**Background**

We build ready-to-fly camera drones and sell them to pilots and clubs through hobby shops. Our customers ask for a small racing quadcopter with two-inch propellers and digital first-person video, under a shell canopy. They fly it through gates, hit things often and repair it at the trackside. It is a middle-priced product.

**Goals**

- Lift at full throttle of at least 2.5 times the take-off weight.
- At least 4 minutes of gentle flying on a three-cell, 750 mAh pack.
- Camera angle set by hand, from level to 40° up.
- In a nose-first hit on a flat wall, the lens must not touch first.
- An arm loaded with 100 N up or down at its motor mount must spring back.
- Propellers, canopy and camera angle are serviced at the track with one key.
- Coloured tail lamps, so that pilots can tell craft apart.

**Constraints**

- 2,000 a year.
- Dry mass 100 g; take-off mass at most 200 g with a 70 g pack.
- At most 130 mm long, 160 mm wide and 45 mm high with propellers, leaving out the loose battery lead.
- Three- or four-cell packs, 11.1 to 14.8 V nominal, on an XT30 plug and a 10 mm strap.
- Propeller mount: 1.5 mm pilot and two M2 screws 5 mm apart.
- Camera: 20 mm wide, two M2 threads a side, 6 mm apart. Video transmitter: 29 mm square, 13 mm high, M2 holes on a 20 mm square.
- Outdoor use in dry weather, with dust and grass.
- Our shop has machining, presswork, sheet cutting, grinding, plastics and rubber moulding, prototype printing, metal finishing and electronics assembly. Suppliers cover electronics, magnets, bearings, wire and fasteners. We have no plant for fibre composites.

## Design

**Lift, current and the motor**

At the 200 g limit the craft weighs 1.96 N, so 2.5 times that is 4.9 N, or 1.23 N a rotor. I aim for 1.4 N. Through a 52 mm disc the ideal power for 1.4 N is about 23 W. A small propeller manages about half the ideal, so the shaft needs some 44 W. At 42,000 rpm that is 10 mN m.

I choose a direct-drive outrunner with an 11 mm stator, 4 mm high, wound for 6,800 rpm/V. That winding gives 60/(2π × 6,800) = 1.4 mN m per ampere, so the peak takes 7 A. Back EMF at 42,000 rpm is 6.2 V, and the warm winding and leads drop about 1.4 V more. Three cells cover that easily. In fact they would push far more current through the winding than it can bear, so the speed controller holds each motor to 7 A in firmware, on three cells or four. It also holds the pack to 28 A, inside the plug's 30 A peak rating. There is no main fuse, because a blown fuse is a fall.

**Two boards in a row, not a tower**

Front and rear rotors must stand more than a propeller apart. I put them 61 mm apart fore and aft, which leaves 9 mm between the discs. The body is therefore long whatever I do, and I use that length. The speed controller lies at the rear and the flight controller ahead of it, both about 5 mm above the main plate. A thin deck over them carries the video transmitter.

The alternative is one tower of all three. It adds a 5 mm spacer and a 1 mm board, which lifts the canopy's crown from 39 to 45 mm. That uses the whole height limit and raises the heavy transmitter. It loses.

The battery hangs under the plate, so the canopy carries nothing but itself. The strap goes round the plate's waist, through the gap of about 12 mm between the rear board's spacers and the front board's dampers.

**Arms that spring back**

The arms run out sideways from the body, 6.6 mm wide. Carbon laminate would be the light choice and would save roughly 9 g over the two plates, but we cannot work it. In 7075-T6, 2.5 mm thick, the section modulus is 6.6 × 2.5²/6 = 6.9 mm³. At a typical 500 MPa and a 30 mm lever, the front arm yields at 115 N. At 2 mm it would yield at 73 N, and 6061 at 2.5 mm at about 63 N. Both fail the 100 N.

Main plate and deck are routed from sheet and anodised, which needs no tooling at 2,000 a year. The deck is 1 mm thick and also 7075.

The arm is also a spring. About 68 N/mm with 8 g of motor and propeller on it rings at about 465 Hz, or 28,000 rpm. That lies between hover and full throttle, so the motors pass through it. The flight controller, with its gyro, therefore stands on four silicone dampers. They are moulded 0.6 mm longer than they sit, so they stay squeezed under their nuts. Whether they quiet the gyro enough at that speed is to be tested.

**A nose that can be hit**

The camera sits between two cheeks. Rigid brackets would pass each knock to the camera's small threads, so I make the cheeks in TPU. Printing 4,000 a year would tie up machines for small, repeating parts, so they are moulded, with 1° of draft. Each grips an aluminium post by 0.05 mm. A screw on top shortens the sleeve by 0.2 mm before it seats, which also clamps the deck's ear without play.

The upper camera screw is the pivot. The lower one runs in an arc slot whose ends stop the tilt at 0 and 45°. Tightening the screws holds the angle, but TPU creeps under their heads, so how long the grip lasts is to be tested.

The canopy is moulded PP with a 0.9 mm wall. Two hooks enter the cheeks and one screw holds the tail. A TPU tail mount takes that screw's nut and carries two horns, one of which grips the antenna.

**Inside the motor**

The base is turned and milled in 7075, with a bearing at each end of its tube. The shaft is hardened stainless, ground to 1.49 mm so that it slides through the 1.5 mm bearings, and to 1.51 mm where it is pressed into the bell cap. Fitting the shaft then puts no force on the balls. The cap goes on last, against a feeler gauge that sets 0.05 mm of end play.

Twelve bought magnets sit in a turned steel ring, 0.2 mm clear of the stator. The stator is a stack of 0.2 mm stamped sheets, because the field alternates at 4.2 kHz at 42,000 rpm.

The propellers are moulded PC, two of each hand, with four blades to load the small disc. Their tips pass about 2 mm from the body.

**Leads, building and service**

Three leads from each motor run inward on top of the arm under tape. The front ones pass beneath the flight controller. The battery leads are tied to a tongue at the deck's tail, so that a pull on the plug doesn't reach the solder joints. The flight controller's three sockets have 4, 6 and 8 ways, so a plug grips only in its own socket.

Assembly starts with the main plate upside down. Six countersunk screws drop in, and the rubber battery pad shuts them in; a key still reaches them through its holes. Then come motors, speed controller, soldering, flight controller, deck with cheeks, transmitter, tail mount, camera, canopy and propellers.

A propeller comes off with two screws and the canopy with one. A motor is four screws, but also three solder joints, so that is a bench job.

**Against the brief**

- *Propellers and mount:* met; 52 mm across, on the 1.5 mm pilot and two M2 screws.
- *Size:* met; about 118 × 143 × 39 mm with propellers turning.
- *Dry mass:* missed. My sum is about 111 g against 100 g, and the aluminium plates are most of the excess. Before release, 11 g must come off, or the buyer must accept 111 g. Where it can come off has to be worked out: the two plates weigh 20 g and all the screws 12 g, and the arms must still bear their 100 N. The model doesn't have that saving yet.
- *Take-off mass:* met on that sum, 181 g with the pack; to be weighed.
- *Lift:* 5.6 N against 1.78 N is 3.1 times, on calculated thrust. To be tested on a thrust stand, together with the current limit.
- *Flight time:* to be tested. Hover takes about 50 W if a third of the electrical power becomes ideal lift power, and the video transmitter 5 W more; 80 % of the pack's 8.3 Wh then lasts about 7 minutes.
- *Arm load:* not shown yet. At the sheet's guaranteed 470 MPa the front arm yields at 108 N, and that leaves out the stress peak at its root's 2 mm fillet, which has to be worked out before release. To be tested at the rear, where a window and a countersunk hole lie close to the arm's root. The bearings would not survive 100 N through the shaft; after such a hit the motor is replaced.
- *Tilt:* met, 0 to 45°.
- *Camera and video transmitter:* met; the cheeks stand 20 mm apart with their screws 6 mm apart, and the deck has the 20 mm square of M2 holes.
- *Lens:* met with the craft level, but narrowly. The cheeks stand 0.7 mm ahead of the rim at 20° and 0.3 mm at the worst tilt, about 32°. They touch first, but being soft they give that much at once, so what a hard hit does to the lens is to be tested. With the nose 12 to 15° down, as in forward flight, it is missed: the lead is all but gone at 40° of tilt, and at 45° the lens touches first. The cheeks must reach further forward; the model doesn't have that yet.
- *One key:* met; every screw for these jobs takes a 1.3 mm hexagon key. The camera's pivot screw lies level with the propeller, so a blade has to be turned out of the way.
- *Packs and strap:* both pack voltages are covered. The strap shares its gap with the front motor leads, so chafing is to be tested.
- *Lamps:* on a board on the deck's tail, under the canopy's raised rear edge. The tail mount hides part of the board from behind, so how well the lamps show is to be tested.
- *Dust and grass:* the motors are open and unsealed; to be tested.
- *Price:* not costed; parts, moulds and labour have to be priced before release.

design.py (build123d, millimetres) builds the pieces and their assembly, and ends with product, the parts list, where each made piece names the folder of its shop programs. Its other words: bodies: what moves as one, the first standing still; joins: how the copies of a body hold; joints: a tree, each at 0 in the pose drawn; holds_by: the pair that keeps a setting, or hand, or load; stops: copies that meet at the end of a range; cables: drawn only; order: each copy with the way it comes from, and how far; show: about six seconds of the product at work; in_place: wound, tied or threaded where it sits; yearly: how many are made in a year; spec: the ratings, loads, sizes and flows of such a product; turn: leaves its place by turning; drives: what moves each axis; tools: tool points with their payload; balances: it walks, flies, swims or balances; tolerances: datums, sizes and fits that matter, by piece. Part 1 of 2:

FILE: design.py
"""Two-inch digital FPV quadcopter with a shell canopy. X forward, Y left, Z up."""

import math
from functools import cache

from build123d import *


ON = (Align.CENTER, Align.CENTER, Align.MIN)
UNDER = (Align.CENTER, Align.CENTER, Align.MAX)
SIDES = (-1, 1)  # right, left

# Fasteners
M2, M2_PITCH, M2_CORE, M2_CLEAR = 2.0, 0.4, 1.6, 2.2
BUTTON_D, BUTTON_H, BUTTON_KEY = 3.7, 1.3, 1.3
PAN_D, PAN_H = 4.0, 1.6
SINK_D, SINK_H = 4.5, 1.25  # ISO 10642 M2
NUT_AF, NUT_H = 4.0, 1.6
SPACER_D, SPACER_H = 4.0, 5.0
SQUEEZE, GRIP = 0.2, 0.05  # by which a screw shortens a soft sleeve before it seats, and by which the sleeve is narrower than its post
DRAFT = 1.0  # on the soft mouldings

# Main plate
PAD_T, PLATE_T = 2.0, 2.5
PLATE_Z = PAD_T
PLATE_TOP = PLATE_Z + PLATE_T
ROTOR_X, FRONT_Y, REAR_Y = 30.5, 45.5, 40.0
ARM_W, ARM_SWEEP = 6.6, 6.0
BODY_HALF, NOSE_X, NOSE_HALF, TAIL_X = 13.3, 38.1, 16.3, -38.5
NOTCH_X, NOTCH_HALF = 32.5, 10.3  # room for the camera
MOTOR_PCD, MOTOR_RELIEF = 9.0, 4.0  # four M2 on a 9 mm circle, as on all 11xx motors
BUMPER_W, BUMPER_REACH = 2.8, 8.2
ROUTER_R = 1.2
PLATE_WINDOWS = [(-24.5, 13, 16), (-6, 10, 16), (12.5, 13, 16)]  # x, length, width
BATTERY_PAD_X, BATTERY_PAD_L, BATTERY_PAD_W, BATTERY_PAD_CORNER = 2.5, 48.0, 26.6, 3.0
KEY_HOLE = 2.5  # in the pad, under the screws that it keeps in the plate

# Boards, each on the usual 20 x 20 square of M2 holes
STACK = 20.0
FC_X, FC_SIZE, FC_T, FC_HOLE, FC_CORNER = 12.5, 26.0, 1.0, 3.0, 3.0
DAMPER_D, DAMPER_FOOT, DAMPER_CAP = 4.7, 4.8, 1.2
DAMPER_SQUEEZE = 0.1  # share by which its foot and cap are moulded longer than they sit under the nut
FC_Z = PLATE_TOP + DAMPER_FOOT
ESC_X, ESC_L, ESC_W, ESC_T = -24.5, 29.0, 32.0, 1.2
ESC_TAB_X, ESC_TAB_HALF = -17.6, 4.9  # carries the battery pads
ESC_WING, ESC_CORE_W = 21.6, 27.0  # length of the strips of motor pads, width between them
ESC_Z = PLATE_TOP + SPACER_H
ESC_TOP = ESC_Z + ESC_T
MOTOR_PAD_PITCH, MOTOR_PAD_Y = 3.6, 14.4
INLET_AT, INLET_L, INLET_W = (-14.9, 2.6), 4.2, 3.3  # pads for the battery leads
CAP_D, CAP_L, CAP_PITCH = 6.3, 12.0, 2.5
SOCKET_D, SOCKET_H, SOCKET_INSET, PLUG_OUT, PLUG_GRIP = 4.25, 2.9, 0.55, 2.0, 0.04  # JST SH, 1 mm pitch
VIDEO_WAYS = 8  # six are used; the plug is too wide for the speed controller's 6-way socket and the lamps' 4-way
LAMP_SOCKET_X = 2.8
LAMP_X, LAMP_T, LAMP_TAPE_T = -25.0, 0.8, 0.15  # the lamp board lies on the deck, which takes its heat
LAMP_OUTLINE = [(-5.2, -10.3, 0.5), (5.9, -10.3, 0.5), (5.9, 1.3, 0.5), (1.6, 1.3, 1), (1.6, 9.3, 0.5), (-5.2, 9.3, 0.5)]
LAMP_FIELD, LAMP_COLUMNS, LAMP_ROWS, LAMP_MOUTH = (-0.6, -4.5), 3.5, 2.8, (0.9, 5.3)

# Deck and posts
DECK_T, DECK_HALF, DECK_EAR_HALF, DECK_NOTCH_X, DECK_WAIST = 1.0, 13.2, 16.9, 26.5, 10.4
DECK_Z = ESC_TOP + SPACER_H
DECK_TOP = DECK_Z + DECK_T
DECK_WINDOWS = [(-4.5, 0, 14, 16), (16, 0, 12, 16), (-19.7, 4.9, 6.6, 6.2)]  # x, y, length, width; the last passes the lamps' plug
TONGUE_X, TONGUE_ROOT, TONGUE_HALF, TONGUE_FLARE, TIE_X = -48.2, 6.0, 3.2, 0.8, -45.6  # the battery leads are tied up to it
POST_D, POST_CHAMFER, POST_THREAD = 3.5, 0.3, 6.0
POST_FLATS, POST_FLATS_L = 3.0, 3.0  # a rear post is the nut of its stack screw
FRONT_POST_X, FRONT_POST_Y, FRONT_POST_L = 34.3, 13.0, 20.0  # tapped at both ends
REAR_POST_X, REAR_POST_Y, REAR_POST_L = ESC_X - STACK / 2, STACK / 2, 10.0  # tapped through
EAR_R = 3.0

# Video unit
VIDEO_X = ESC_X + STACK
VIDEO_Z = DECK_TOP + NUT_H
VIDEO_POSTS, VIDEO_POST_D, VIDEO_H, VIDEO_LUG = 25.5, 3.7, 13.0, 12.0
VIDEO_BOARDS, VIDEO_BOARD_T = (2.4, 9.0), 1.0

# Motor, heights from the face of its base
BASE_T, BASE_LOBE_R, BASE_COVE_R = 2.0, 1.9, 1.6
TUBE_D, TUBE_TOP, SEAT_D, STATOR_Z = 4.98, 8.6, 6.0, 4.5
BEARING_D, BEARING_BORE, BEARING_W, BEARING_SEAT_D, SHOULDER_D = 4.0, 1.5, 2.0, 3.99, 3.3  # 681XZZ
BALL_D, BALL_CIRCLE, RACEWAY_R = 0.6, 2.7, 0.32
STATOR_D, STATOR_BORE, YOKE_D, TEETH, TOOTH_W, SHOE_T, SLOT_GAP = 11.0, 5.0, 6.5, 9, 1.0, 0.55, 0.9
SHEET_T, SHEETS, KEY_NOTCH_D = 0.2, 20, 0.7  # the notch lines the sheets up on the stacking mandrel
COIL_T, EPOXY_T = 0.6, 0.1
AIR_GAP, MAGNETS, MAGNET_ARC, MAGNET_H = 0.2, 12, 22.0, 4.2
MAGNET_NOTCH = 2.6  # in the cap's spigot, one for each magnet
BELL_D, RING_BORE, RING_Z, RING_H = 14.2, 13.0, 4.1, 5.1
CAP_TOP, CAP_ROOF, CAP_SPIGOT, CAP_POCKET_D, CAP_BOSS_D, CAP_CHAMFER = 12.0, 9.9, 1.3, 11.6, 2.3, 0.6
SPOKES, SCOOP_R, SCOOP_HUB_R, SCOOP_FLOOR = 3, 12.0, 4.2, 9.7
SPOKE_HOLE_D, SPOKE_HOLE_R = 1.2, 5.2
LEAD_IN = 0.15
SHAFT_D, SHAFT_SEAT_D, SHAFT_FOOT, SHAFT_TOP = 1.49, 1.51, -1.4, 15.5  # it slides through the bearings, and is pressed into the cap
GROOVE_D, GROOVE_W, WASHER_D, WASHER_T, CLIP_D, CLIP_T = 1.2, 0.4, 2.4, 0.3, 3.0, 0.3  # DIN 6799
END_PLAY = 0.05  # set on each motor: the bell is pressed on last, against a feeler gauge under the clip

# Propeller, T-mount: 1.5 mm pilot and two M2 at 5 mm
HUB_D, HUB_H, HUB_BORE, PROP_SCREWS, BLADES = 10.0, 5.0, 1.5, 5.0, 4  # the bore is a push fit on the shaft, which centres it
HUB_TAPER, HUB_VENT = 0.06, 1.3
BLADE_EDGE, BLADE_CAMBER = 0.3, 0.04  # of the trailing edge; of the chord
AEROFOIL = [(0.02, 0.6), (0.1, 0.95), (0.32, 1.0), (0.7, 0.95), (0.92, 0.78)]  # share of the chord, share of the thickness
BLADE = [
    (4.0, 2.4, 4.4, -2.0, 0.6, 1.6),
    (8.0, 3.6, 4.5, -3.3, 0.5, 1.3),
    (12.0, 4.1, 4.5, -3.9, 0.5, 1.2),
    (16.0, 4.0, 4.3, -4.0, 0.6, 1.1),
    (19.5, 3.6, 3.9, -3.8, 0.8, 1.1),
    (22.5, 2.7, 3.4, -3.7, 1.1, 1.1),
    (24.6, 0.4, 2.7, -3.7, 1.3, 1.05),
    (25.8, -2.9, 1.7, -3.7, 1.4, 0.9),
]
ROTORS = {  # x, y, hand (1: anticlockwise from above), bearing of the screws as it stands
    "front right": (ROTOR_X, -FRONT_Y, -1, -48),
    "front left": (ROTOR_X, FRONT_Y, 1, -14),
    "rear left": (-ROTOR_X, REAR_Y, -1, -69),
    "rear right": (-ROTOR_X, -REAR_Y, 1, -22),
}

# Camera, from its pivot along its own axis
PIVOT_X, PIVOT_Z, TILT, TILT_MOST = 43.3, 18.0, 20.0, 45.0
CAMERA_W, CAMERA_H, CAMERA_HOLES = 20.0, 21.0, 6.0  # two M2 a side, as on the DJI camera
CAMERA_BACK, CAMERA_COVER, CAMERA_SEAM, CAMERA_FACE, COLLAR_END, LENS_END = -9.5, -7.0, 2.4, 4.4, 8.6, 15.2
COLLAR_D, LENS_D, GLASS_D, FACE_SCREWS = 12.7, 14.0, 7.0, 15.0

# Cheeks
CHEEK_IN, CHEEK_WEB, CHEEK_EDGE = CAMERA_W / 2, 2.4, 0.4
SLEEVE_R, SLEEVE_TOP, SLEEVE_BORE, SCREEN_T, SCREEN_TOP = 2.8, 27.5, POST_D - GRIP, 1.0, 32.0
SLEEVE_FLANK = [(15.9, 21.0), (15.5, 24.5), (14.9, SLEEVE_TOP)]  # y, z: it leans in under the canopy
CHEEK_OUTLINE = [(38.5, 2.0, 0), (55.3, 2.0, 6), (61.8, 11.5, 10), (61.2, 21.5, 20), (58.2, 28.7, 5), (41.0, 33.6, 1), (38.5, 22.0, 0)]  # x, z, radius
CHEEK_RECESS = [(40.4, 4.6, 3.5), (53.0, 4.6, 2), (57.4, 12.6, 3), (55.6, 23.8, 3), (41.2, 26.4, 4), (40.0, 16.0, 30)]
CHEEK_RECESS_MOUTH = [(39.8, 3.8, 4), (55.2, 3.8, 2.5), (60.6, 13.0, 4), (58.8, 27.6, 4), (41.0, 29.2, 5), (39.4, 16.0, 30)]
CHEEK_CROWN = [(36, 16.9, 35.0), (45, 16.4, 32.8), (54, 15.4, 30.4), (63, 14.3, 28.5)]  # x, half width, top
RIB_X, RIB_R, RIB_RISE, SCREW_ROOM = 42.8, 2.3, 1.5, 4.8
SLOT_SHORT = 0.8  # degrees that a screw's play adds at each end of the tilt slot

# Canopy
WALL, ARCH_BASE = 0.9, 15.0
CANOPY = [  # x, half width, crown, fullness
    (-44, 7.4, 27.6, 2.8),
    (-33, 9.8, 34.6, 2.9),
    (-22, 11.9, 37.5, 3.0),
    (-11, 13.4, 38.6, 3.0),
    (0, 14.8, 39.0, 3.1),
    (11, 16.4, 38.9, 3.3),
    (22, 17.4, 38.1, 3.5),
    (33, 17.3, 36.5, 3.8),
    (44, 16.4, 33.8, 4.0),
]
EAVES_Z, CANOPY_TAIL_Z, BROW_X, BROW_R = 32.3, 29.5, 37.3, 21.0
SKIRT_Z = DECK_TOP + 0.2
WINDOW_EDGE = [(-18, EAVES_Z), (0, 33.6), (12, 34.0), (18, 33.0), (25.5, 27.2), (29, 21.5), (30.8, SKIRT_Z)]
CANOPY_FRONT = [(38.0, SKIRT_Z), (38.2, 22.0), (40.7, 33.6), (41.5, 38.0)]
LOBE = [  # the flare over a horn's root: x, y, bearing, half width, crown
    (-7.0, 4.0, 172, 6.4, 36.6),
    (-13.0, 5.4, 166, 6.4, 36.7),
    (-19.0, 7.8, 158, 5.9, 36.4),
    (-24.4, 11.0, 151, 5.2, 35.9),
    (-29.3, 14.0, 149, 4.8, 36.2),
]
HOOK_Y, HOOK_T, HOOK_Z, HOOK_H, HOOK_ROOT, HOOK_NECK, HOOK_TIP = 12.0, 1.2, 28.2, 2.2, 36.8, 40.9, 43.6  # a hook each side, in a pocket of the cheek
TAIL_SCREW_X, WELL_D = -38.5, 4.4

# Tail mount
HORN_ROOT, HORN_BEARING, HORN_RISE = (-29.3, 14.0, 31.1), 149.0, 19.0
HORN_L, HORN_BACK, HORN_D, HORN_TIP_D = 14.6, 3.0, 7.2, 5.4
ANTENNA_D, ANTENNA_BASE = 3.4, 4.0
HORN_BORE = ANTENNA_D - 2 * GRIP
TAIL_TOP, TAIL_SLEEVE_Z, TAIL_WALL, TAIL_HALF = 28.1, 22.5, (-37.0, -32.0), 8.0
ARCH_HALF, ARCH_TOP, NUT_BOSS_D = 3.6, 25.0, 6.6  # the way out for the cooling air, and the boss for the canopy's nut
STRUT_FOOT = [(-33.4, 5.2, 0.6), (-30.7, 5.2, 0.6), (-30.7, 8.6, 1.2), (-33.4, 8.6, 1.2)]  # x, y, radius: on the deck
STRUT_KNEE = [(-34.4, 4.9, 0.6), (-30.4, 4.9, 0.6), (-30.4, 16.6, 2.4), (-36.4, 16.6, 2.4)]  # level with the wall's top
NECK_L, NECK_W = 9.0, 5.6  # where the strut runs into the horn

# Leads
WIRE_D, SIGNAL_D, HARNESS_D, BATTERY_D, TAPE_T = 1.0, 0.8, 0.55, 2.3, 0.3
TIED_Y, TIE_T, TIE_W = 2.0, 0.7, 1.8
XT30_W, XT30_T, XT30_L, XT30_PITCH, PIN_D, PIN_OUT = 10.2, 5.2, 11.0, 5.0, 2.0, 2.0  # Amass XT30U
SHRINK_D, SHRINK_L = 3.0, 6.0
XT30_AT, XT30_ROLL = (-73.3, 19.0), 63.0


def polar(radius, degrees):
    return radius * math.cos(math.radians(degrees)), radius * math.sin(math.radians(degrees))


def square(x, pitch=STACK):
    """The four holes of a board whose middle is at x."""
    return [(x + a * pitch / 2, b * pitch / 2) for a in SIDES for b in SIDES]


def arm_place(x, y):
    """The frame of a motor pad: its X points out along the arm."""
    return Location((x, y, 0), (0, 0, math.copysign(90 - math.copysign(ARM_SWEEP, x), y)))


def rounded_outline(corners, plane=Plane.XY):
    """A face through corners (u, v, radius)."""
    points, bends = [Vector(c[:2]) for c in corners], []
    for k, (point, (_, _, radius)) in enumerate(zip(points, corners)):
        back, on = (points[k - 1] - point).normalized(), (points[(k + 1) % len(points)] - point).normalized()
        half = math.radians(back.get_angle(on)) / 2
        reach, crown = radius / math.tan(half), radius / math.sin(half) - radius
        bends.append((point + back * reach, point + (back + on).normalized() * crown, point + on * reach))
    with BuildSketch(plane) as sketch:
        with BuildLine():
            for k, bend in enumerate(bends):
                Line(bends[k - 1][2], bend[0])
                if corners[k][2]:
                    ThreePointArc(*bend)
        make_face()
    return sketch.sketch


# Frame

MOTOR_HOLES = [polar(MOTOR_PCD / 2, 45 + 90 * k) for k in range(4)]
ARMS = [arm_place(x, y) for x, y, _, _ in ROTORS.values()]
FRONT_POSTS = [(FRONT_POST_X, s * FRONT_POST_Y) for s in SIDES]
REAR_POSTS = [(REAR_POST_X, s * REAR_POST_Y) for s in SIDES]
STACK_HOLES = square(ESC_X) + square(FC_X)
PLATE_HOLES = [tuple((arm * Pos(*hole)).position)[:2] for arm in ARMS for hole in MOTOR_HOLES] + FRONT_POSTS


def on_arm(x, y, back, aside):
    return tuple((arm_place(x, y) * Pos(-back, aside)).position)[:2]


@cache
def plate_outline():
    half = ARM_W / 2
    pad = [(6.0, -half, ROUTER_R), (4.6, -6.2, 2.1), (0, -4.7, 3), (-4.7, -6.2, 2.1), (-6.1, -2.4, ROUTER_R), (-BUMPER_REACH, -BUMPER_W / 2, 0.6)]  # back from the axis, aside, radius
    pad += [(back, -aside, radius) for back, aside, radius in reversed(pad)]
    arm = lambda x, y, root: [(*on_arm(x, y, y - root[0], -half), root[1]), *[(*on_arm(x, y, b, a), r) for b, a, r in pad], (*on_arm(x, y, y - root[2], half), root[3])]
    left = [(NOTCH_X, NOTCH_HALF, 2), (NOSE_X, NOTCH_HALF, 0.6), (NOSE_X, NOSE_HALF, 0.6), *arm(ROTOR_X, FRONT_Y, (17.4, 2, 15.4, 4)), (12, BODY_HALF, 20),
            *arm(-ROTOR_X, REAR_Y, (BODY_HALF - 0.4, 4.5, BODY_HALF, 3)), (TAIL_X, BODY_HALF - 0.3, 3)]
    return rounded_outline(left + [(x, -y, r) for x, y, r in reversed(left)])


def make_main_plate():
    with BuildPart() as plate:
        extrude(plate_outline(), PLATE_T, dir=(0, 0, 1))
        with BuildSketch():
            for x, length, width in PLATE_WINDOWS:
                with Locations((x, 0)):
                    RectangleRounded(length, width, 2)
            with Locations(*ARMS):
                Circle(MOTOR_RELIEF / 2)
            with Locations(*PLATE_HOLES, *STACK_HOLES):
                Circle(M2_CLEAR / 2)
        extrude(amount=PLATE_T, mode=Mode.SUBTRACT)
        with Locations(*STACK_HOLES):  # flush heads above the battery
            Cone(SINK_D / 2, M2_CLEAR / 2, (SINK_D - M2_CLEAR) / 2, align=ON, mode=Mode.SUBTRACT)
    return plate.part


DECK_HOLES = square(VIDEO_X) + REAR_POSTS
DECK_POST_HOLE = POST_D + 0.2


@cache
def deck_outline():
    ear_x, tail_x = FRONT_POST_X + EAR_R, TAIL_WALL[0]
    left = [(DECK_NOTCH_X, NOTCH_HALF - 0.1, 2), (ear_x, NOTCH_HALF - 0.1, 0.8), (ear_x, DECK_EAR_HALF - 0.5, 0.8), (29, DECK_EAR_HALF, 4), (23, DECK_HALF, 10),
            (-20, DECK_HALF, 5), (-28, DECK_WAIST, 4), (REAR_POST_X + 1, DECK_HALF - 1, 2), (tail_x, DECK_HALF - 1, 2.4), (tail_x, TONGUE_ROOT, 2),
            (TIE_X + TIE_W / 2 + 0.8, TONGUE_HALF, 3), (TIE_X - TIE_W / 2 - 0.3, TONGUE_HALF, ROUTER_R), (TONGUE_X, TONGUE_HALF + TONGUE_FLARE, 0.5)]
    return rounded_outline(left + [(x, -y, r) for x, y, r in reversed(left)])


def make_deck():
    with BuildPart() as deck:
        extrude(deck_outline(), DECK_T, dir=(0, 0, 1))
        with BuildSketch():
            for x, y, length, width in DECK_WINDOWS:
                with Locations((x, y)):
                    RectangleRounded(length, width, 2)
            with Locations(*DECK_HOLES):
                Circle(M2_CLEAR / 2)
            with Locations(*FRONT_POSTS):
                Circle(DECK_POST_HOLE / 2)
        extrude(amount=DECK_T, mode=Mode.SUBTRACT)
    return deck.part


KEY_HOLES = [(x - BATTERY_PAD_X, y) for x, y in STACK_HOLES if abs(x - BATTERY_PAD_X) < BATTERY_PAD_L / 2]


def make_battery_pad():
    with BuildPart() as pad:
        with BuildSketch():
            RectangleRounded(BATTERY_PAD_L, BATTERY_PAD_W, BATTERY_PAD_CORNER)
            with Locations(*KEY_HOLES):
                Circle(KEY_HOLE / 2, mode=Mode.SUBTRACT)
        extrude(amount=PAD_T)
    return pad.part


def make_front_post():
    with BuildPart() as post:
        Cylinder(POST_D / 2, FRONT_POST_L, align=ON)
        chamfer(post.edges().filter_by(GeomType.CIRCLE), POST_CHAMFER)
        Cylinder(M2_CORE / 2, FRONT_POST_L, align=ON, mode=Mode.SUBTRACT)
        with Locations((0, 0, 0), (0, 0, FRONT_POST_L - POST_THREAD)):
            Cylinder(M2 / 2, POST_THREAD, align=ON, mode=Mode.SUBTRACT)
    return post.part


def make_rear_post():
    with BuildPart() as post:
        Cylinder(POST_D / 2, REAR_POST_L, align=ON)
        chamfer(post.edges().filter_by(GeomType.CIRCLE), POST_CHAMFER)
        Cylinder(M2 / 2, REAR_POST_L, align=ON, mode=Mode.SUBTRACT)
        with Locations(*[(0, s * (POST_FLATS + POST_D) / 2, REAR_POST_L) for s in SIDES]):
            Box(POST_D, POST_D, POST_FLATS_L, align=UNDER, mode=Mode.SUBTRACT)
    return post.part


# Canopy


def arch(plane, half, base, crown, fullness):
    """A section that stands on its base line and leans in by 2 degrees at the foot."""
    lean, high = math.tan(math.radians(2)), crown - base
    turns = [math.radians(a) for a in (0, 3, 12, 27, 45, 63, 79)]
    side = [((half - lean * high * (up := math.sin(t) ** (2 / fullness))) * math.cos(t) ** (2 / fullness), base + high * up) for t in turns]
    with BuildSketch(plane) as section:
        with BuildLine():
            Spline(*side, (0, crown), *[(-u, v) for u, v in reversed(side)], tangents=[(-lean, 1), (-lean, -1)])
            Line((-half, base), (half, base))
        make_face()
    return section.sketch


def lobe_section(side, row, wall):
    x, y, bearing, half, crown = row
    way = Vector(*polar(1, side * bearing), 0)
    past = wall if row is LOBE[0] else 0.3 * wall if row is LOBE[-1] else 0
    return arch(Plane(Vector(x, side * y, 0) + way * past, x_dir=Vector(0, 0, 1).cross(way), z_dir=way), half - wall, EAVES_Z - 1 - wall, crown - wall, 2.2)


@cache
def canopy_body(wall=0.0):
    """The canopy's outer form; with a wall, the room under it."""
    sections = []
    for k, (x, half, crown, fullness) in enumerate(CANOPY):
        before, after = CANOPY[max(k - 1, 0)], CANOPY[min(k + 1, len(CANOPY) - 1)]
        fall = (after[2] - before[2]) / (after[0] - before[0])
        sections.append(arch(Plane.YZ.offset(x), half - wall, ARCH_BASE - wall, crown - wall * math.hypot(1, fall), fullness))
    with BuildPart() as body:
        loft(sections)
        for side in SIDES:
            loft([lobe_section(side, row, wall) for row in LOBE])
    return body.part


@cache
def canopy_trim():
    """All that is open under and ahead of the canopy's rim."""
    with BuildPart() as trim:
        with BuildSketch(Plane.XZ):
            with BuildLine():
                Polyline(WINDOW_EDGE[-1], *CANOPY_FRONT, (50, CANOPY_FRONT[-1][1]), (50, 10), (-50, 10), (-50, CANOPY_TAIL_Z), (-35.5, CANOPY_TAIL_Z), (-33, EAVES_Z), WINDOW_EDGE[0])
                Spline(*WINDOW_EDGE, tangents=[(1, 0), (0.3, -1)], tangent_scalars=[1, 1])
            make_face()
        extrude(amount=25, both=True)
        with Locations((BROW_X + BROW_R, 0, 30)):
            Cylinder(BROW_R, 10, align=ON)
    return trim.part


@cache
def canopy_boss():
    with BuildPart() as boss:
        with Locations((TAIL_SCREW_X, 0, CANOPY_TAIL_Z)):
            Cone(WELL_D / 2 + WALL, WELL_D / 2 + WALL + 0.1, 6, align=ON)
        add(canopy_body(WALL / 2), mode=Mode.INTERSECT)
    return boss.part


@cache
def canopy_hooks():
    """Two ribs under the roof, each with a nose that points ahead of the rim."""
    top = HOOK_Z + HOOK_H
    with BuildPart() as hooks:
        for side in SIDES:
            with BuildSketch(side_plane(side * HOOK_Y)):
                Polygon((HOOK_ROOT + 1.5, HOOK_Z), (HOOK_NECK, HOOK_Z), (HOOK_TIP, HOOK_Z + 1), (HOOK_TIP - 0.1, top - 0.4), (HOOK_TIP - 0.6, top), (HOOK_NECK, top), (HOOK_NECK - 0.3, 36), (HOOK_ROOT - 1.5, 36), align=None)
            extrude(amount=HOOK_T / 2, both=True)
        with BuildPart(mode=Mode.SUBTRACT):
            with Locations((HOOK_ROOT, 0, top + 0.3)):
                Box(20, 30, 10, align=ON)
            add(canopy_body(WALL / 2), mode=Mode.SUBTRACT)
    return hooks.part


@cache
def canopy_well():
    with BuildPart() as well:
        with Locations((TAIL_SCREW_X, 0, CANOPY_TAIL_Z + WALL)):
            Cone(WELL_D / 2, WELL_D / 2 + 0.2, 6, align=ON)
            Cylinder(M2_CLEAR / 2, WALL, align=UNDER)
    return well.part


def make_canopy():
    with BuildPart() as canopy:
        add(canopy_body())
        add(canopy_body(WALL), mode=Mode.SUBTRACT)
        add(canopy_boss())
        add(canopy_trim(), mode=Mode.SUBTRACT)
        add(canopy_hooks())
        add(canopy_well(), mode=Mode.SUBTRACT)
    return canopy.part


# Cheeks and tail mount


def side_plane(y):
    """X and Z of the craft, at y."""
    return Plane.XZ.offset(-y)


def cheek_section(x, half, top):
    with BuildSketch(Plane.YZ.offset(x)) as section:
        with BuildLine():
            edge = Spline((half - 1.3, 0), (half - 0.3, 7), (half, 15), (half - 0.3, top - 10), (half - 1.3, top - 4), (CHEEK_IN + 2.3, top + 0.6))
            Polyline(edge @ 1, (CHEEK_IN - 1, top + 2), (CHEEK_IN - 1, 0), edge @ 0)
        make_face()
    return section.sketch


LEAN = math.tan(math.radians(DRAFT))


@cache
def cheek_post_room():
    """The left sleeve's bore, and the hole for the screw in its lid."""
    with BuildPart() as room:
        with Locations((FRONT_POST_X, FRONT_POST_Y, PLATE_TOP)):
            Cone(SLEEVE_BORE / 2 + 0.4, SLEEVE_BORE / 2, 0.5, align=ON)
            Cylinder(SLEEVE_BORE / 2, FRONT_POST_L + SQUEEZE, align=ON)
            Cylinder(M2_CLEAR / 2, SLEEVE_TOP + 0.1 - PLATE_TOP, align=ON)
    return room.part


@cache
def cheek_pocket():
    """For the canopy's left hook."""
    with BuildPart() as pocket:
        with BuildSketch(Plane((HOOK_TIP + 0.4, HOOK_Y, HOOK_Z + HOOK_H / 2), x_dir=(0, 1, 0), z_dir=(-1, 0, 0))):
            Rectangle(HOOK_T + 0.2, HOOK_H - 0.06)
        extrude(amount=HOOK_TIP - HOOK_ROOT, taper=-DRAFT / 2)
        with Locations((HOOK_NECK + 0.1, HOOK_Y, HOOK_Z + 1)):  # room for the rib behind the nose
            Box(3, HOOK_T + 0.2, 5, align=(Align.MAX, Align.CENTER, Align.MIN))
    return pocket.part


@cache
def cheek_sleeve():
    """It stands on the plate round the front post; the screw in its lid clamps it, with the deck's ear."""
    back, ahead, rise = FRONT_POST_X - SLEEVE_R, CHEEK_OUTLINE[0][0] + 1, LEAN * (FRONT_POST_Y - CHEEK_IN)
    screen = CHEEK_IN + SCREEN_T
    with BuildPart() as sleeve:
        with BuildSketch(Plane.XY.offset(PLATE_TOP)):
            with Locations((FRONT_POST_X, FRONT_POST_Y)):
                Circle(SLEEVE_R)
            Polygon((back - 0.1, CHEEK_IN), (ahead + 1.6, CHEEK_IN), (ahead + 1.5, screen), (ahead, screen + 1), (ahead - 0.1, 15), (FRONT_POST_X, 15), (back + 0.02, FRONT_POST_Y + 0.2), align=None)
        extrude(amount=SCREEN_TOP - PLATE_TOP)
        with BuildSketch(Plane.YZ):
            Polygon((CHEEK_IN, PLATE_TOP), (SLEEVE_FLANK[0][0], PLATE_TOP), *SLEEVE_FLANK[:2], (SLEEVE_FLANK[2][0], SLEEVE_TOP - rise / 2), (screen, SLEEVE_TOP + rise / 2),
                    (screen, SCREEN_TOP - 0.1), (CHEEK_IN, SCREEN_TOP), align=None)
        extrude(amount=50, mode=Mode.INTERSECT)
    return sleeve.part


@cache
def make_left_cheek():
    floor, widest = CHEEK_IN + CHEEK_WEB, rounded_outline(CHEEK_OUTLINE, side_plane(CHEEK_IN + CHEEK_EDGE))
    with BuildPart() as cheek:
        extrude(widest, -8, taper=DRAFT)
        extrude(widest, CHEEK_EDGE, taper=45)
        loft([cheek_section(*row) for row in CHEEK_CROWN], mode=Mode.INTERSECT)
        fillet(cheek.faces().filter_by(GeomType.BSPLINE).sort_by(SortBy.AREA)[-1].edges().filter_by(lambda e: e.center().X > 42), 0.9)
        with BuildPart(mode=Mode.SUBTRACT):
            loft([rounded_outline(CHEEK_RECESS, side_plane(floor)), rounded_outline(CHEEK_RECESS_MOUTH, side_plane(CHEEK_CROWN[0][1] + 0.2))])
            with Locations((RIB_X, floor + RIB_RISE - RIB_R, 0)):
                Cylinder(RIB_R, 30, align=ON, mode=Mode.SUBTRACT)
        add(cheek_sleeve())
        add([cheek_post_room(), cheek_pocket()], mode=Mode.SUBTRACT)
        with Locations((FRONT_POST_X, FRONT_POST_Y, DECK_Z)):  # slot for the deck's ear, without play
            Box(2 * EAR_R + 0.6, 12, DECK_T, align=ON, mode=Mode.SUBTRACT)
        for plane, width, depth in ((side_plane(CHEEK_IN), M2_CLEAR, CHEEK_WEB), (side_plane(floor), SCREW_ROOM, RIB_RISE + 0.1)):
            with BuildSketch(plane):
                with Locations((PIVOT_X, PIVOT_Z)):
                    Circle(width / 2)
                SlotArc(Edge.make_circle(CAMERA_HOLES, Plane((PIVOT_X, PIVOT_Z, 0)), SLOT_SHORT - 90, TILT_MOST - SLOT_SHORT - 90), width)
            extrude(amount=-depth, mode=Mode.SUBTRACT)
    return cheek.part


def make_right_cheek():
    with BuildPart() as cheek:
        add(mirror(make_left_cheek(), Plane.XZ, mode=Mode.PRIVATE))
    return cheek.part


def horn_plane(side):
    """Across a horn at its root, facing its tip."""
    x, y, z = HORN_ROOT
    flat, up = polar(1, HORN_RISE)
    return Plane((x, side * y, z), z_dir=(*polar(flat, side * HORN_BEARING), up))


@cache
def horn_level():
    """The plane through the left horn's axis that is level across it; its X runs to the tip."""
    axis = horn_plane(1).z_dir
    return Plane(horn_plane(1).origin, x_dir=axis, z_dir=axis.cross(Vector(0, 0, 1)).cross(axis))


@cache
def left_horn():
    """With the strut that carries it down into the sleeve and the wall."""
    front, rear = STRUT_KNEE[1][0], STRUT_KNEE[3][0]
    with BuildPart() as horn:
        with BuildSketch(horn_level()):
            Polygon((-HORN_BACK, 0), (HORN_L, 0), (HORN_L, HORN_TIP_D / 2 - 0.5), (HORN_L - 0.8, HORN_TIP_D / 2), (0, HORN_D / 2), (0, HORN_D / 2 - 0.3), (-HORN_BACK, HORN_D / 2 - 0.5), align=None)
        revolve(axis=Axis(horn_plane(1).origin, horn_plane(1).z_dir))
        loft([rounded_outline(STRUT_FOOT, Plane.XY.offset(DECK_TOP)), rounded_outline(STRUT_KNEE, Plane.XY.offset(TAIL_TOP))], ruled=True)
        neck = [(rear + 1.1, REAR_POST_Y + 0.2, 0.6), (front, REAR_POST_Y + 0.2, 0.6), *STRUT_KNEE[2:]]
        head = [(NECK_L, NECK_W / 2, 1), (0.3, NECK_W / 2 + 0.5, 0.6), (0.3, -NECK_W / 2 - 0.5, 1), (NECK_L + 2, -NECK_W / 2 + 0.5, 2)]
        loft([rounded_outline(neck, Plane.XY.offset(TAIL_TOP)), rounded_outline(head, horn_level())], ruled=True)
    return horn.part


@cache
def tail_moulding():
    rear, front = TAIL_WALL
    with BuildPart() as tail:
        with BuildSketch(Plane.XY.offset(TAIL_TOP)):
            with Locations(((rear + front) / 2, 0)):
                RectangleRounded(front - rear, 2 * TAIL_HALF, 1)
        extrude(amount=DECK_TOP - TAIL_TOP, taper=DRAFT)
        with BuildSketch(Plane.YZ.offset(rear)):
            with Locations((0, DECK_TOP)):
                arch = Trapezoid(2 * ARCH_HALF, ARCH_TOP - DECK_TOP, 90 - 3 * DRAFT, align=(Align.CENTER, Align.MIN))
            fillet(arch.vertices().group_by(Axis.Y)[-1], 2)
        extrude(amount=front - rear, mode=Mode.SUBTRACT)
        with Locations(*[(x, y, TAIL_SLEEVE_Z) for x, y in REAR_POSTS]):
            Cone(SLEEVE_R, SLEEVE_R + LEAN * (TAIL_TOP - TAIL_SLEEVE_Z), TAIL_TOP - TAIL_SLEEVE_Z, align=ON)
            Cone(POST_D / 2 + 0.4, SLEEVE_R, 1.4, align=UNDER)
        with Locations((TAIL_SCREW_X, 0, CANOPY_TAIL_Z)):
            Cylinder(NUT_BOSS_D / 2, CANOPY_TAIL_Z - TAIL_TOP + NUT_H + 0.4, align=UNDER)
        add([left_horn(), mirror(left_horn(), Plane.XZ, mode=Mode.PRIVATE)])
        with Locations(*[(x, y, DECK_TOP) for x, y in REAR_POSTS]):
            Cylinder(SLEEVE_BORE / 2, REAR_POST_L + SQUEEZE, align=ON, mode=Mode.SUBTRACT)
            Cylinder(M2_CLEAR / 2, TAIL_TOP - DECK_TOP, align=ON, mode=Mode.SUBTRACT)
        with Locations(*[(x, y, TAIL_TOP) for x, y in REAR_POSTS]):
            Cone(BUTTON_D / 2 + 0.2, BUTTON_D / 2 + 0.3, 5, align=ON, mode=Mode.SUBTRACT)
        with BuildSketch(Plane((TAIL_SCREW_X, 0, TAIL_TOP))):  # the canopy's nut is pushed up into this
            RegularPolygon((NUT_AF - 2 * GRIP) / 2, 6, major_radius=False)
        extrude(amount=DECK_TOP - TAIL_TOP, taper=-DRAFT, mode=Mode.SUBTRACT)
        with Locations((TAIL_SCREW_X, 0, TAIL_TOP)):
            Cylinder(M2_CLEAR / 2, CANOPY_TAIL_Z - TAIL_TOP, align=ON, mode=Mode.SUBTRACT)
    return tail.part


def make_tail_mount():
    with BuildPart() as tail:
        add(tail_moulding())
        with Locations(*[horn_plane(side).offset(-HORN_BACK).location for side in SIDES]):
            Cylinder(HORN_BORE / 2, HORN_BACK + HORN_L, align=ON, mode=Mode.SUBTRACT)
    return tail.part


# Motor


@cache
def base_outline():
    """Four lobes with a cove between each two."""
    lobe, reach = MOTOR_PCD / 2, BASE_LOBE_R + BASE_COVE_R
    cove = lobe * math.sqrt(0.5) + math.sqrt(reach ** 2 - lobe ** 2 / 2)
    with BuildSketch() as outline:
        with BuildLine():
            for k in range(4):
                centre, coves = Vector(polar(lobe, 90 * k + 45)), [Vector(polar(cove, 90 * k + a)) for a in (0, 90)]
                start, end = (centre + (c - centre) * (BASE_LOBE_R / reach) for c in coves)
                ThreePointArc(start, polar(lobe + BASE_LOBE_R, 90 * k + 45), end)
                ThreePointArc(end, polar(cove - BASE_COVE_R, 90 * k + 90), start.rotate(Axis.Z, 90))
        make_face()
    return outline.sketch


def make_motor_base():
    with BuildPart() as base:
        extrude(base_outline(), BASE_T)
        Cylinder(SEAT_D / 2, STATOR_Z, align=ON)
        Cylinder(TUBE_D / 2, TUBE_TOP, align=ON)
        chamfer(base.edges().group_by(Axis.Z)[-1], LEAD_IN)
        Cylinder(SHOULDER_D / 2, TUBE_TOP, align=ON, mode=Mode.SUBTRACT)
        with Locations((0, 0, 0), (0, 0, TUBE_TOP - BEARING_W)):
            Cylinder(BEARING_SEAT_D / 2, BEARING_W, align=ON, mode=Mode.SUBTRACT)
        chamfer(base.edges().filter_by(GeomType.CIRCLE).filter_by(lambda e: abs(2 * e.radius - BEARING_SEAT_D) < 0.001 and not 0.1 < e.center().Z < TUBE_TOP - 0.1), LEAD_IN)
        with Locations(*MOTOR_HOLES):
            Cylinder(M2 / 2, BASE_T, align=ON, mode=Mode.SUBTRACT)
    return base.part


def slot_corners():
    """The winding slot that opens along X."""
    half = 180 / TEETH
    flank = lambda radius: polar(radius, half - math.degrees(math.asin(TOOTH_W / 2 / radius)))
    shoe = STATOR_D / 2 - SHOE_T
    upper = [flank(YOKE_D / 2), flank(shoe), (shoe + 0.1, SLOT_GAP / 2), (STATOR_D / 2 + 0.5, SLOT_GAP / 2)]
    return [(x, -y) for x, y in upper] + upper[::-1]


KEY_NOTCH = polar(STATOR_BORE / 2, 180)
STACK_H = SHEETS * SHEET_T


@cache
def stator_outline():
    with BuildSketch() as outline:
        Circle(STATOR_D / 2)
        with PolarLocations(0, TEETH):
            Polygon(*slot_corners(), align=None, mode=Mode.SUBTRACT)
    return outline.sketch


def make_stator_lamination():
    with BuildPart() as sheet:
        extrude(stator_outline(), SHEET_T)
        Cylinder(STATOR_BORE / 2, SHEET_T, align=ON, mode=Mode.SUBTRACT)
        with Locations(KEY_NOTCH):
            Cylinder(KEY_NOTCH_D / 2, SHEET_T, align=ON, mode=Mode.SUBTRACT)
    return sheet.part


def make_stator_insulation():
    """An epoxy skin on the slots and both ends of the stack; the bore, the seat and the pole faces stay bare."""
    with BuildPart() as skin:
        with BuildSketch(Plane.XY.offset(-EPOXY_T)):
            offset(stator_outline(), EPOXY_T, kind=Kind.INTERSECTION)
            Circle(STATOR_D / 2 - EPOXY_T, mode=Mode.INTERSECT)
            Circle(SEAT_D / 2 + 0.05, mode=Mode.SUBTRACT)
        extrude(amount=STACK_H + 2 * EPOXY_T)
        extrude(stator_outline(), STACK_H, mode=Mode.SUBTRACT)
    return skin.part


def make_stator_winding():
    """Nine coils in delta on the insulated teeth, with the ring of their cross-overs under the stack."""
    wide, high = TOOTH_W + 2 * EPOXY_T, STACK_H + 2 * EPOXY_T
    with BuildPart() as winding:
        for k in range(TEETH):
            way = Vector(polar(1, 360 / TEETH * (k + 0.5)))
            with BuildSketch(Plane(way * (YOKE_D / 2 + EPOXY_T) + Vector(0, 0, STACK_H / 2), x_dir=Vector(0, 0, 1).cross(way), z_dir=way)):
                RectangleRounded(wide + 2 * COIL_T, high + 2 * COIL_T + 0.3, COIL_T + 0.2)
                Rectangle(wide, high, mode=Mode.SUBTRACT)
            extrude(amount=1.4)
        with BuildSketch(Plane.XY.offset(-EPOXY_T - COIL_T - 0.4)):
            Circle(4.3)
            Circle(3.5, mode=Mode.SUBTRACT)
        extrude(amount=0.6)
    return winding.part


RING_TOP = RING_Z + RING_H


def make_flux_ring():
    with BuildPart() as ring:
        with BuildSketch():
            Circle(BELL_D / 2)
            Circle(RING_BORE / 2, mode=Mode.SUBTRACT)
        extrude(amount=RING_H)
        chamfer(ring.edges().group_by(Axis.Z)[0].sort_by(SortBy.LENGTH)[-1], 0.2)
        chamfer(ring.edges().group_by(Axis.Z)[-1].sort_by(SortBy.LENGTH)[0], LEAD_IN)
    return ring.part


def make_magnet():
    inner, outer = STATOR_D / 2 + AIR_GAP, RING_BORE / 2 - 0.02
    with BuildPart() as magnet:
        with BuildSketch(Plane.XZ):
            with Locations((inner, 0)):
                Rectangle(outer - inner, MAGNET_H, align=Align.MIN)
        revolve(axis=Axis.Z, revolution_arc=MAGNET_ARC)
    return magnet.part


SPIGOT_D = RING_BORE + 0.03  # a press fit, which centres the ring
SCOOP_AT = SCOOP_HUB_R + SCOOP_R


def make_bell_cap():
    foot = RING_TOP - CAP_SPIGOT
    with BuildPart() as cap:
        with BuildSketch(Plane.XZ):
            Polygon((BEARING_BORE / 2, TUBE_TOP), (CAP_BOSS_D / 2, TUBE_TOP), (CAP_BOSS_D / 2, CAP_ROOF), (CAP_POCKET_D / 2, CAP_ROOF), (CAP_POCKET_D / 2, foot),
                    (SPIGOT_D / 2, foot), (SPIGOT_D / 2, RING_TOP), (BELL_D / 2, RING_TOP), (BELL_D / 2, CAP_TOP - CAP_CHAMFER),
                    (BELL_D / 2 - CAP_CHAMFER, CAP_TOP), (BEARING_BORE / 2 + 0.2, CAP_TOP), (BEARING_BORE / 2, CAP_TOP - 0.2), align=None)
        revolve(axis=Axis.Z)
        with BuildSketch(Plane.XY.offset(SCOOP_FLOOR)):
            with PolarLocations(SCOOP_AT, SPOKES, 180 / SPOKES):
                Circle(SCOOP_R)
        extrude(amount=CAP_TOP, mode=Mode.SUBTRACT)
        with Locations(*[(s * PROP_SCREWS / 2, 0, CAP_ROOF) for s in SIDES]):
            Cylinder(M2 / 2, CAP_TOP, align=ON, mode=Mode.SUBTRACT)
        with Locations((0, 0, CAP_ROOF)), PolarLocations(SPOKE_HOLE_R, SPOKES):
            Cylinder(SPOKE_HOLE_D / 2, CAP_TOP, align=ON, mode=Mode.SUBTRACT)
        with BuildSketch(Plane.XY.offset(foot)):
            with PolarLocations(RING_BORE / 2, MAGNETS, MAGNET_ARC / 2):
                Rectangle(3, MAGNET_NOTCH)
        extrude(amount=TUBE_TOP - foot, mode=Mode.SUBTRACT)
    return cap.part


GROOVE_TOP = GROOVE_W - CLIP_T - END_PLAY - WASHER_T
SEAT_Z = TUBE_TOP + 0.3


def make_motor_shaft():
    r, seat = SHAFT_D / 2, SHAFT_SEAT_D / 2
    with BuildPart() as shaft:
        with BuildSketch(Plane.XZ):
            Polygon((0, SHAFT_FOOT), (r - 0.15, SHAFT_FOOT), (r, SHAFT_FOOT + 0.15), (r, GROOVE_TOP - GROOVE_W), (GROOVE_D / 2, GROOVE_TOP - GROOVE_W), (GROOVE_D / 2, GROOVE_TOP),
                    (r, GROOVE_TOP), (r, SEAT_Z), (seat, SEAT_Z + 0.2), (seat, SHAFT_TOP - LEAD_IN), (seat - LEAD_IN, SHAFT_TOP), (0, SHAFT_TOP), align=None)
        revolve(axis=Axis.Z)
    return shaft.part


def ring(outer, inner, high):
    with BuildPart() as part:
        Cylinder(outer / 2, high, align=ON)
        Cylinder(inner / 2, high, align=ON, mode=Mode.SUBTRACT)
    return part.part


def make_bearing_outer_ring():
    with BuildPart() as outer:
        add(ring(BEARING_D, 3.2, BEARING_W))
        with Locations((0, 0, 0.15)):  # balls and shields
            add(ring(3.3, 2.4, BEARING_W - 0.3))
        with Locations((0, 0, BEARING_W / 2)):
            Torus(BALL_CIRCLE / 2, BALL_D / 2)
    return outer.part


def make_bearing_inner_ring():
    with BuildPart() as inner:
        add(ring(2.3, BEARING_BORE, BEARING_W))
        with Locations((0, 0, BEARING_W / 2)):  # the raceway, by which the balls hold it
            Torus(BALL_CIRCLE / 2, RACEWAY_R, mode=Mode.SUBTRACT)
    return inner.part


def make_shaft_washer():
    return ring(WASHER_D, BEARING_BORE + 0.05, WASHER_T)


def make_shaft_clip():
    with BuildPart() as clip:
        add(ring(CLIP_D, GROOVE_D, CLIP_T))
        with BuildSketch():
            Polygon((0, -0.5), (0.5, -0.5), (2, -1), (2, 1), (0.5, 0.5), (0, 0.5), align=None)
        extrude(amount=CLIP_T, mode=Mode.SUBTRACT)
    return clip.part


# Propellers

def blade_point(row, share, thick=0.0):
    """A point of a section: share of the chord from the leading edge, thick above the mean line."""
    _, lead, lead_z, trail, trail_z, _ = row
    return lead + share * (trail - lead), lead_z + share * (trail_z - lead_z) + 4 * share * (1 - share) * BLADE_CAMBER * (lead - trail) + thick


def blade_section(row):
    """A round nose, and a thin trailing edge."""
    upper, lower = ([blade_point(row, 0), *(blade_point(row, share, way * part * row[5] / 2) for share, part in AEROFOIL), blade_point(row, 1, way * BLADE_EDGE / 2)] for way in (1, -1))
    with BuildSketch(Plane.YZ.offset(row[0])) as section:
        with BuildLine():
            Spline(*upper)
            Line(upper[-1], lower[-1])
            Spline(*reversed(lower))
        make_face()
    return section.sketch


@cache
def hub_holes():
    with BuildPart() as holes:
        Cylinder(HUB_BORE / 2, HUB_H, align=ON)
        Cone(HUB_BORE / 2 + 0.3, HUB_BORE / 2, 0.3, align=ON)
        for bearing, d in ((0, M2_CLEAR), (90, HUB_VENT)):
            with PolarLocations(PROP_SCREWS / 2, 2, bearing):
                Cone(d / 2 + HUB_TAPER, d / 2, HUB_H, align=ON)
    return holes.part


@cache
def make_anticlockwise_propeller():
    with BuildPart() as prop:
        Cone(HUB_D / 2, HUB_D / 2 - HUB_TAPER, HUB_H, align=ON)
        blade = loft([blade_section(row) for row in BLADE], mode=Mode.PRIVATE)
        with PolarLocations(0, BLADES):
            add(blade)
        add(hub_holes(), mode=Mode.SUBTRACT)
    return prop.part


def make_clockwise_propeller():
    with BuildPart() as prop:
        add(mirror(make_anticlockwise_propeller(), Plane.XZ, mode=Mode.PRIVATE))
    return prop.part


# Boards and what stands on them


def make_flight_controller():
    with BuildPart() as board:
        with BuildSketch():
            RectangleRounded(FC_SIZE, FC_SIZE, FC_CORNER)
            with Locations(*square(0)):
                Circle(FC_HOLE / 2, mode=Mode.SUBTRACT)
        extrude(amount=FC_T)
    return board.part


@cache
def esc_outline():
    corner = [(ESC_L / 2, ESC_CORE_W / 2 - 1.5, 1), (ESC_WING / 2, ESC_W / 2, 1)]
    left = corner + [(-x, y, r) for x, y, r in reversed(corner)] + [(-ESC_L / 2, ESC_TAB_HALF, 1), (ESC_TAB_X, ESC_TAB_HALF, 1)]
    return rounded_outline(left + [(x, -y, r) for x, y, r in reversed(left)])


MOTOR_PADS = [((k - 2.5) * MOTOR_PAD_PITCH, s * MOTOR_PAD_Y) for s in SIDES for k in range(6)]
CAP_HOLES, CAP_HOLE_D = [(INLET_AT[0] - 0.3, s * 1.6) for s in SIDES], 0.7


def make_speed_controller():
    with BuildPart() as board:
        extrude(esc_outline(), ESC_T, dir=(0, 0, 1))
        with Locations(*square(0)):
            Cylinder(M2_CLEAR / 2, ESC_T, align=ON, mode=Mode.SUBTRACT)
        with Locations(*CAP_HOLES):
            Cylinder(CAP_HOLE_D / 2, ESC_T, align=ON, mode=Mode.SUBTRACT)
    return board.part


def make_lamp_board():
    with BuildPart() as board:
        extrude(rounded_outline(LAMP_OUTLINE), LAMP_T, dir=(0, 0, 1))
    return board.part


def make_lamp_tape():
    with BuildPart() as tape:
        extrude(rounded_outline(LAMP_OUTLINE), LAMP_TAPE_T, dir=(0, 0, -1))
    return tape.part


FREE_FOOT, FREE_CAP = DAMPER_FOOT * (1 + DAMPER_SQUEEZE), DAMPER_CAP * (1 + DAMPER_SQUEEZE)


def make_damper():
    """As moulded; squeezed between plate and nut, it grips the board and keeps screw and nut tight."""
    waist, top = FREE_FOOT + FC_T, FREE_FOOT + FC_T + FREE_CAP
    with BuildPart() as damper:
        with BuildSketch(Plane.XZ) as section:
            Polygon((M2 / 2 + 0.05, 0), (DAMPER_D / 2, 0), (DAMPER_D / 2, FREE_FOOT), (FC_HOLE / 2, FREE_FOOT), (FC_HOLE / 2, waist), (DAMPER_D / 2, waist),
                    (DAMPER_D / 2, top), (M2 / 2 + 0.05, top), align=None)
            rim = section.vertices().group_by(Axis.X)[-1].sort_by(Axis.Y)
            fillet([rim[0], rim[-1]], 0.5)
        revolve(axis=Axis.Z)
    return damper.part


def socket(pins):
    """JST SH side-entry socket; its mouth is at x = 0 and faces +X."""
    with BuildPart() as body:
        Box(SOCKET_D, pins + 2, SOCKET_H, align=(Align.MAX, Align.CENTER, Align.MIN))
        with Locations((0, 0, 0.6)):
            Box(3, pins + 0.8, 1.8, align=(Align.MAX, Align.CENTER, Align.MIN), mode=Mode.SUBTRACT)
    return body.part


def plug(pins):
    with BuildPart() as body:
        with Locations((-3, 0, 0.6)):
            Box(3 + PLUG_OUT, pins + 0.8 + PLUG_GRIP, 1.8, align=(Align.MIN, Align.CENTER, Align.MIN))
        with Locations((PLUG_OUT, 0, 0.3)):
            Box(1.2, pins + 2, 2.4, align=(Align.MAX, Align.CENTER, Align.MIN))
    return body.part


def make_socket_6():
    return socket(6)


def make_socket_4():
    return socket(4)


def make_video_socket():
    return socket(VIDEO_WAYS)


def make_video_plug():
    return plug(VIDEO_WAYS)

def make_plug_6():
    return plug(6)


def make_plug_4():
    return plug(4)


CAP_AT = (TAIL_X - ESC_X - CAP_D / 2 - 0.4, 2.8, -CAP_D / 2 - 0.4)  # middle of its sealed end, from the speed controller's origin


def make_capacitor():
    """It lies across the tail, with its leads bent up into the speed controller."""
    x, y, z = CAP_AT
    with BuildPart() as cap:
        with Locations(Location(CAP_AT, (-90, 0, 0))):
            Cylinder(CAP_D / 2, CAP_L, align=ON)
        fillet(cap.edges().filter_by(GeomType.CIRCLE), 0.5)
        for (hole_x, hole_y), side in zip(CAP_HOLES, SIDES):
            start = (x + side * CAP_PITCH / 2, y + 0.5, z)
            with BuildLine() as lead:
                FilletPolyline(start, (start[0], hole_y, z), (hole_x, hole_y, z), (hole_x, hole_y, ESC_T + 0.1), radius=0.5)
            with BuildSketch(Plane(start, z_dir=(0, -1, 0))):
                Circle(0.3)
            sweep(path=lead.wire())
    return cap.part


def make_capacitor_bed():
    """A bead of silicone between the capacitor and the plate's tail."""
    x, y, z = ESC_X + CAP_AT[0], CAP_AT[1], ESC_Z + CAP_AT[2]
    with BuildPart() as bed:
        with BuildSketch(side_plane(y + 1)):
            Polygon((TAIL_X + 1.4, PLATE_TOP), (TAIL_X, z + 1), (x, z), (TAIL_X - 1.6, PLATE_Z + 1), (TAIL_X, PLATE_Z + 0.6), (TAIL_X, PLATE_TOP), align=None)
            with Locations((x, z)):
                Circle(CAP_D / 2, mode=Mode.SUBTRACT)
        extrude(amount=-6)
    return bed.part


# Video unit: three shield plates and two boards, with M2 holes on a 20 mm square


def video_plate(foot, top, post_foot, post_top):
    with BuildPart() as plate:
        with BuildSketch(Plane.XY.offset(foot)):
            RectangleRounded(15.6, 27.4, 1.5)
            RectangleRounded(26.4, 13, 1.5)
            Rectangle(STACK, STACK)
        extrude(amount=top - foot)
        with BuildSketch(Plane.XY.offset(max(foot, post_foot))):
            for turn in (45, -45):
                Rectangle(VIDEO_POSTS * math.sqrt(2), 2.4, rotation=turn)
            with Locations(*square(0)):
                Circle(2.3)
        extrude(amount=min(top, post_top) - max(foot, post_foot))
        with Locations(*[(x, y, post_foot) for x, y in square(0, VIDEO_POSTS)]):
            Cylinder(VIDEO_POST_D / 2, post_top - post_foot, align=ON)
        with Locations(*square(0)):
            Cylinder(M2_CLEAR / 2, VIDEO_H, align=ON, mode=Mode.SUBTRACT)
    return plate.part


def make_video_bottom_plate():
    with BuildPart() as plate:
        add(video_plate(0, VIDEO_BOARDS[0], 0.6, VIDEO_BOARDS[0]))
        with Locations(*square(0)):
            add(ring(4.6, M2_CLEAR, 1))
    return plate.part


def make_video_middle_plate():
    return video_plate(VIDEO_BOARDS[0] + VIDEO_BOARD_T, 6.6, VIDEO_BOARDS[0] + VIDEO_BOARD_T, VIDEO_BOARDS[1])


def make_video_top_plate():
    foot = VIDEO_BOARDS[1] + VIDEO_BOARD_T
    with BuildPart() as plate:
        add(video_plate(foot, VIDEO_H - 0.4, foot, foot + 1.0))
        with Locations(*[(x, y, foot) for x, y in square(0)]):
            add(ring(4.6, M2_CLEAR, VIDEO_LUG - foot))
        with Locations(*[(x, y, VIDEO_LUG) for x, y in square(0)]):
            Cylinder(2.5, 2, align=ON, mode=Mode.SUBTRACT)
        with BuildSketch(Plane.XY.offset(VIDEO_H - 0.4)):  # cooling ribs
            Rectangle(5.5, 27.4)
            with GridLocations(1.6, 0, 8, 1):
                Rectangle(0.8, 23)
        extrude(amount=0.4)
    return plate.part


def make_video_board():
    with BuildPart() as board:
        with BuildSketch():
            Rectangle(28, 27.8)
            with Locations(*square(0, VIDEO_POSTS)):
                Circle(VIDEO_POST_D / 2 + 0.2)
            with Locations(*square(0)):
                Circle(M2_CLEAR / 2, mode=Mode.SUBTRACT)
        extrude(amount=VIDEO_BOARD_T)
    return board.part


def make_video_shield():
    """The screening can and the sockets under the upper board."""
    with BuildPart() as can:
        with BuildSketch():
            RectangleRounded(14.6, 26.4, 1)
            RectangleRounded(26, 12, 1)
        extrude(amount=VIDEO_BOARDS[1] - 6.6)
    return can.part


def make_video_screw():
    with BuildPart() as head:
        Cylinder(1.6, 0.9, align=ON)
        fillet(head.edges().group_by(Axis.Z)[-1], 0.35)
        with Locations((0, 0, 0.4)):
            Box(1.8, 0.4, 1, align=ON, mode=Mode.SUBTRACT)
            Box(0.4, 1.8, 1, align=ON, mode=Mode.SUBTRACT)
    return head.part


def make_antenna():
    with BuildPart() as antenna:
        with Locations((0, 0, -HORN_BACK)):
            Cylinder(ANTENNA_D / 2, HORN_L + HORN_BACK - 2, align=ON)
            Cylinder(2.2, ANTENNA_BASE, align=UNDER)
        fillet(antenna.edges().group_by(Axis.Z)[0], 1.2)
    return antenna.part


# Camera


def camera_plane(x):
    return Plane((x, 0, -CAMERA_HOLES / 2), x_dir=(0, 1, 0), z_dir=(1, 0, 0))


def make_camera_case():
    with BuildPart() as case:
        with BuildSketch(camera_plane(CAMERA_COVER)):
            RectangleRounded(CAMERA_W - 0.6, CAMERA_H, 2.5)
        extrude(amount=CAMERA_FACE - CAMERA_COVER)
        fillet(case.edges().group_by(Axis.X)[-1], 0.5)
        with BuildSketch(camera_plane(CAMERA_SEAM)):  # seam behind the face plate
            Rectangle(30, 30)
            RectangleRounded(CAMERA_W - 1, CAMERA_H - 0.4, 2.3, mode=Mode.SUBTRACT)
        extrude(amount=0.2, mode=Mode.SUBTRACT)
        with BuildSketch(camera_plane(CAMERA_COVER)):  # pads that bear on the cheeks
            Rectangle(CAMERA_W, 11.5)
        extrude(amount=CAMERA_SEAM - CAMERA_COVER - 0.3)
        with BuildSketch(camera_plane(CAMERA_FACE)):
            Circle(COLLAR_D / 2)
        extrude(amount=COLLAR_END - CAMERA_FACE)
        with BuildSketch(camera_plane(CAMERA_COVER + 0.8)):  # cooling grooves
            with Locations((0, CAMERA_H / 2)), GridLocations(1.9, 0, 7, 1):
                Rectangle(0.8, 1.0)
        extrude(amount=CAMERA_FACE - CAMERA_COVER - 2, mode=Mode.SUBTRACT)
        with BuildSketch(camera_plane(CAMERA_FACE)):
            with GridLocations(FACE_SCREWS, FACE_SCREWS, 2, 2):
                Circle(1.6)
        extrude(amount=-1.4, mode=Mode.SUBTRACT)
        with BuildSketch(camera_plane(CAMERA_COVER)):  # room for the sensor board
            RectangleRounded(12.4, 18, 1)
        extrude(amount=CAMERA_SEAM - CAMERA_COVER, mode=Mode.SUBTRACT)
        with BuildSketch(camera_plane(CAMERA_SEAM)):
            Circle(5)
        extrude(amount=COLLAR_END - CAMERA_SEAM, mode=Mode.SUBTRACT)
        for side in SIDES:
            with BuildSketch(side_plane(side * CAMERA_W / 2)):
                with Locations((0, 0), (0, -CAMERA_HOLES)):
                    Circle(M2 / 2)
            extrude(amount=side * 3.4, mode=Mode.SUBTRACT)
    return case.part


def make_camera_back():
    with BuildPart() as back:
        with BuildSketch(camera_plane(CAMERA_BACK)):
            RectangleRounded(CAMERA_W - 0.6, CAMERA_H, 2.5)
        extrude(amount=CAMERA_COVER - CAMERA_BACK)
        fillet(back.edges().group_by(Axis.X)[0], 1)
    return back.part


def make_camera_sensor():
    with BuildPart() as sensor:
        with BuildSketch(camera_plane(CAMERA_COVER)):
            RectangleRounded(12, 17.6, 1)
        extrude(amount=1.2)
        with BuildSketch(camera_plane(CAMERA_COVER + 1.2)):
            Rectangle(8, 7)
        extrude(amount=1)
    return sensor.part


def make_camera_lens():
    r = LENS_D / 2
    with BuildPart() as lens:
        with BuildSketch(Plane.XY.offset(-CAMERA_HOLES / 2)):
            Polygon((-2, 0), (LENS_END - 1.6, 0), (LENS_END - 1.6, GLASS_D / 2), (LENS_END, GLASS_D / 2 + 0.8), (LENS_END, r - 0.4), (LENS_END - 0.4, r), (COLLAR_END + 1, r),
                    (COLLAR_END + 0.5, r - 1), (COLLAR_END, r - 1), (COLLAR_END, 5), (-2, 5), align=None)
        revolve(axis=Axis((0, 0, -CAMERA_HOLES / 2), (1, 0, 0)))
    return lens.part


def make_camera_glass():
    with BuildPart() as glass:
        with BuildSketch(Plane.XY.offset(-CAMERA_HOLES / 2)):
            with BuildLine():
                RadiusArc((LENS_END - 0.2, 0), (LENS_END - 1.6, GLASS_D / 2), -5.1)
                Polyline((LENS_END - 1.6, GLASS_D / 2), (LENS_END - 1.6, 0), (LENS_END - 0.2, 0))
            make_face()
        revolve(axis=Axis((0, 0, -CAMERA_HOLES / 2), (1, 0, 0)))
    return glass.part


def make_camera_face_screw():
    with BuildPart() as head:
        Cylinder(1.3, 1.3, align=ON)
        with BuildSketch(Plane.XY.offset(0.5)):
            RegularPolygon(0.65, 6, major_radius=False)
        extrude(amount=1, mode=Mode.SUBTRACT)
    return head.part


# Fasteners and leads


def button_screw(length):
    with BuildPart() as screw:
        with BuildSketch(Plane.XZ):
            with BuildLine():
                Polyline((0.95, BUTTON_H), (0, BUTTON_H), (0, -length), (M2 / 2 - 0.2, -length), (M2 / 2, 0.2 - length), (M2 / 2, 0), (BUTTON_D / 2, 0), (BUTTON_D / 2, 0.25))
                RadiusArc((BUTTON_D / 2, 0.25), (0.95, BUTTON_H), -1.8)
            make_face()
        revolve(axis=Axis.Z)
        with BuildSketch(Plane.XY.offset(0.4)):
            RegularPolygon(BUTTON_KEY / 2, 6, major_radius=False)
        extrude(amount=1, mode=Mode.SUBTRACT)
    return screw.part
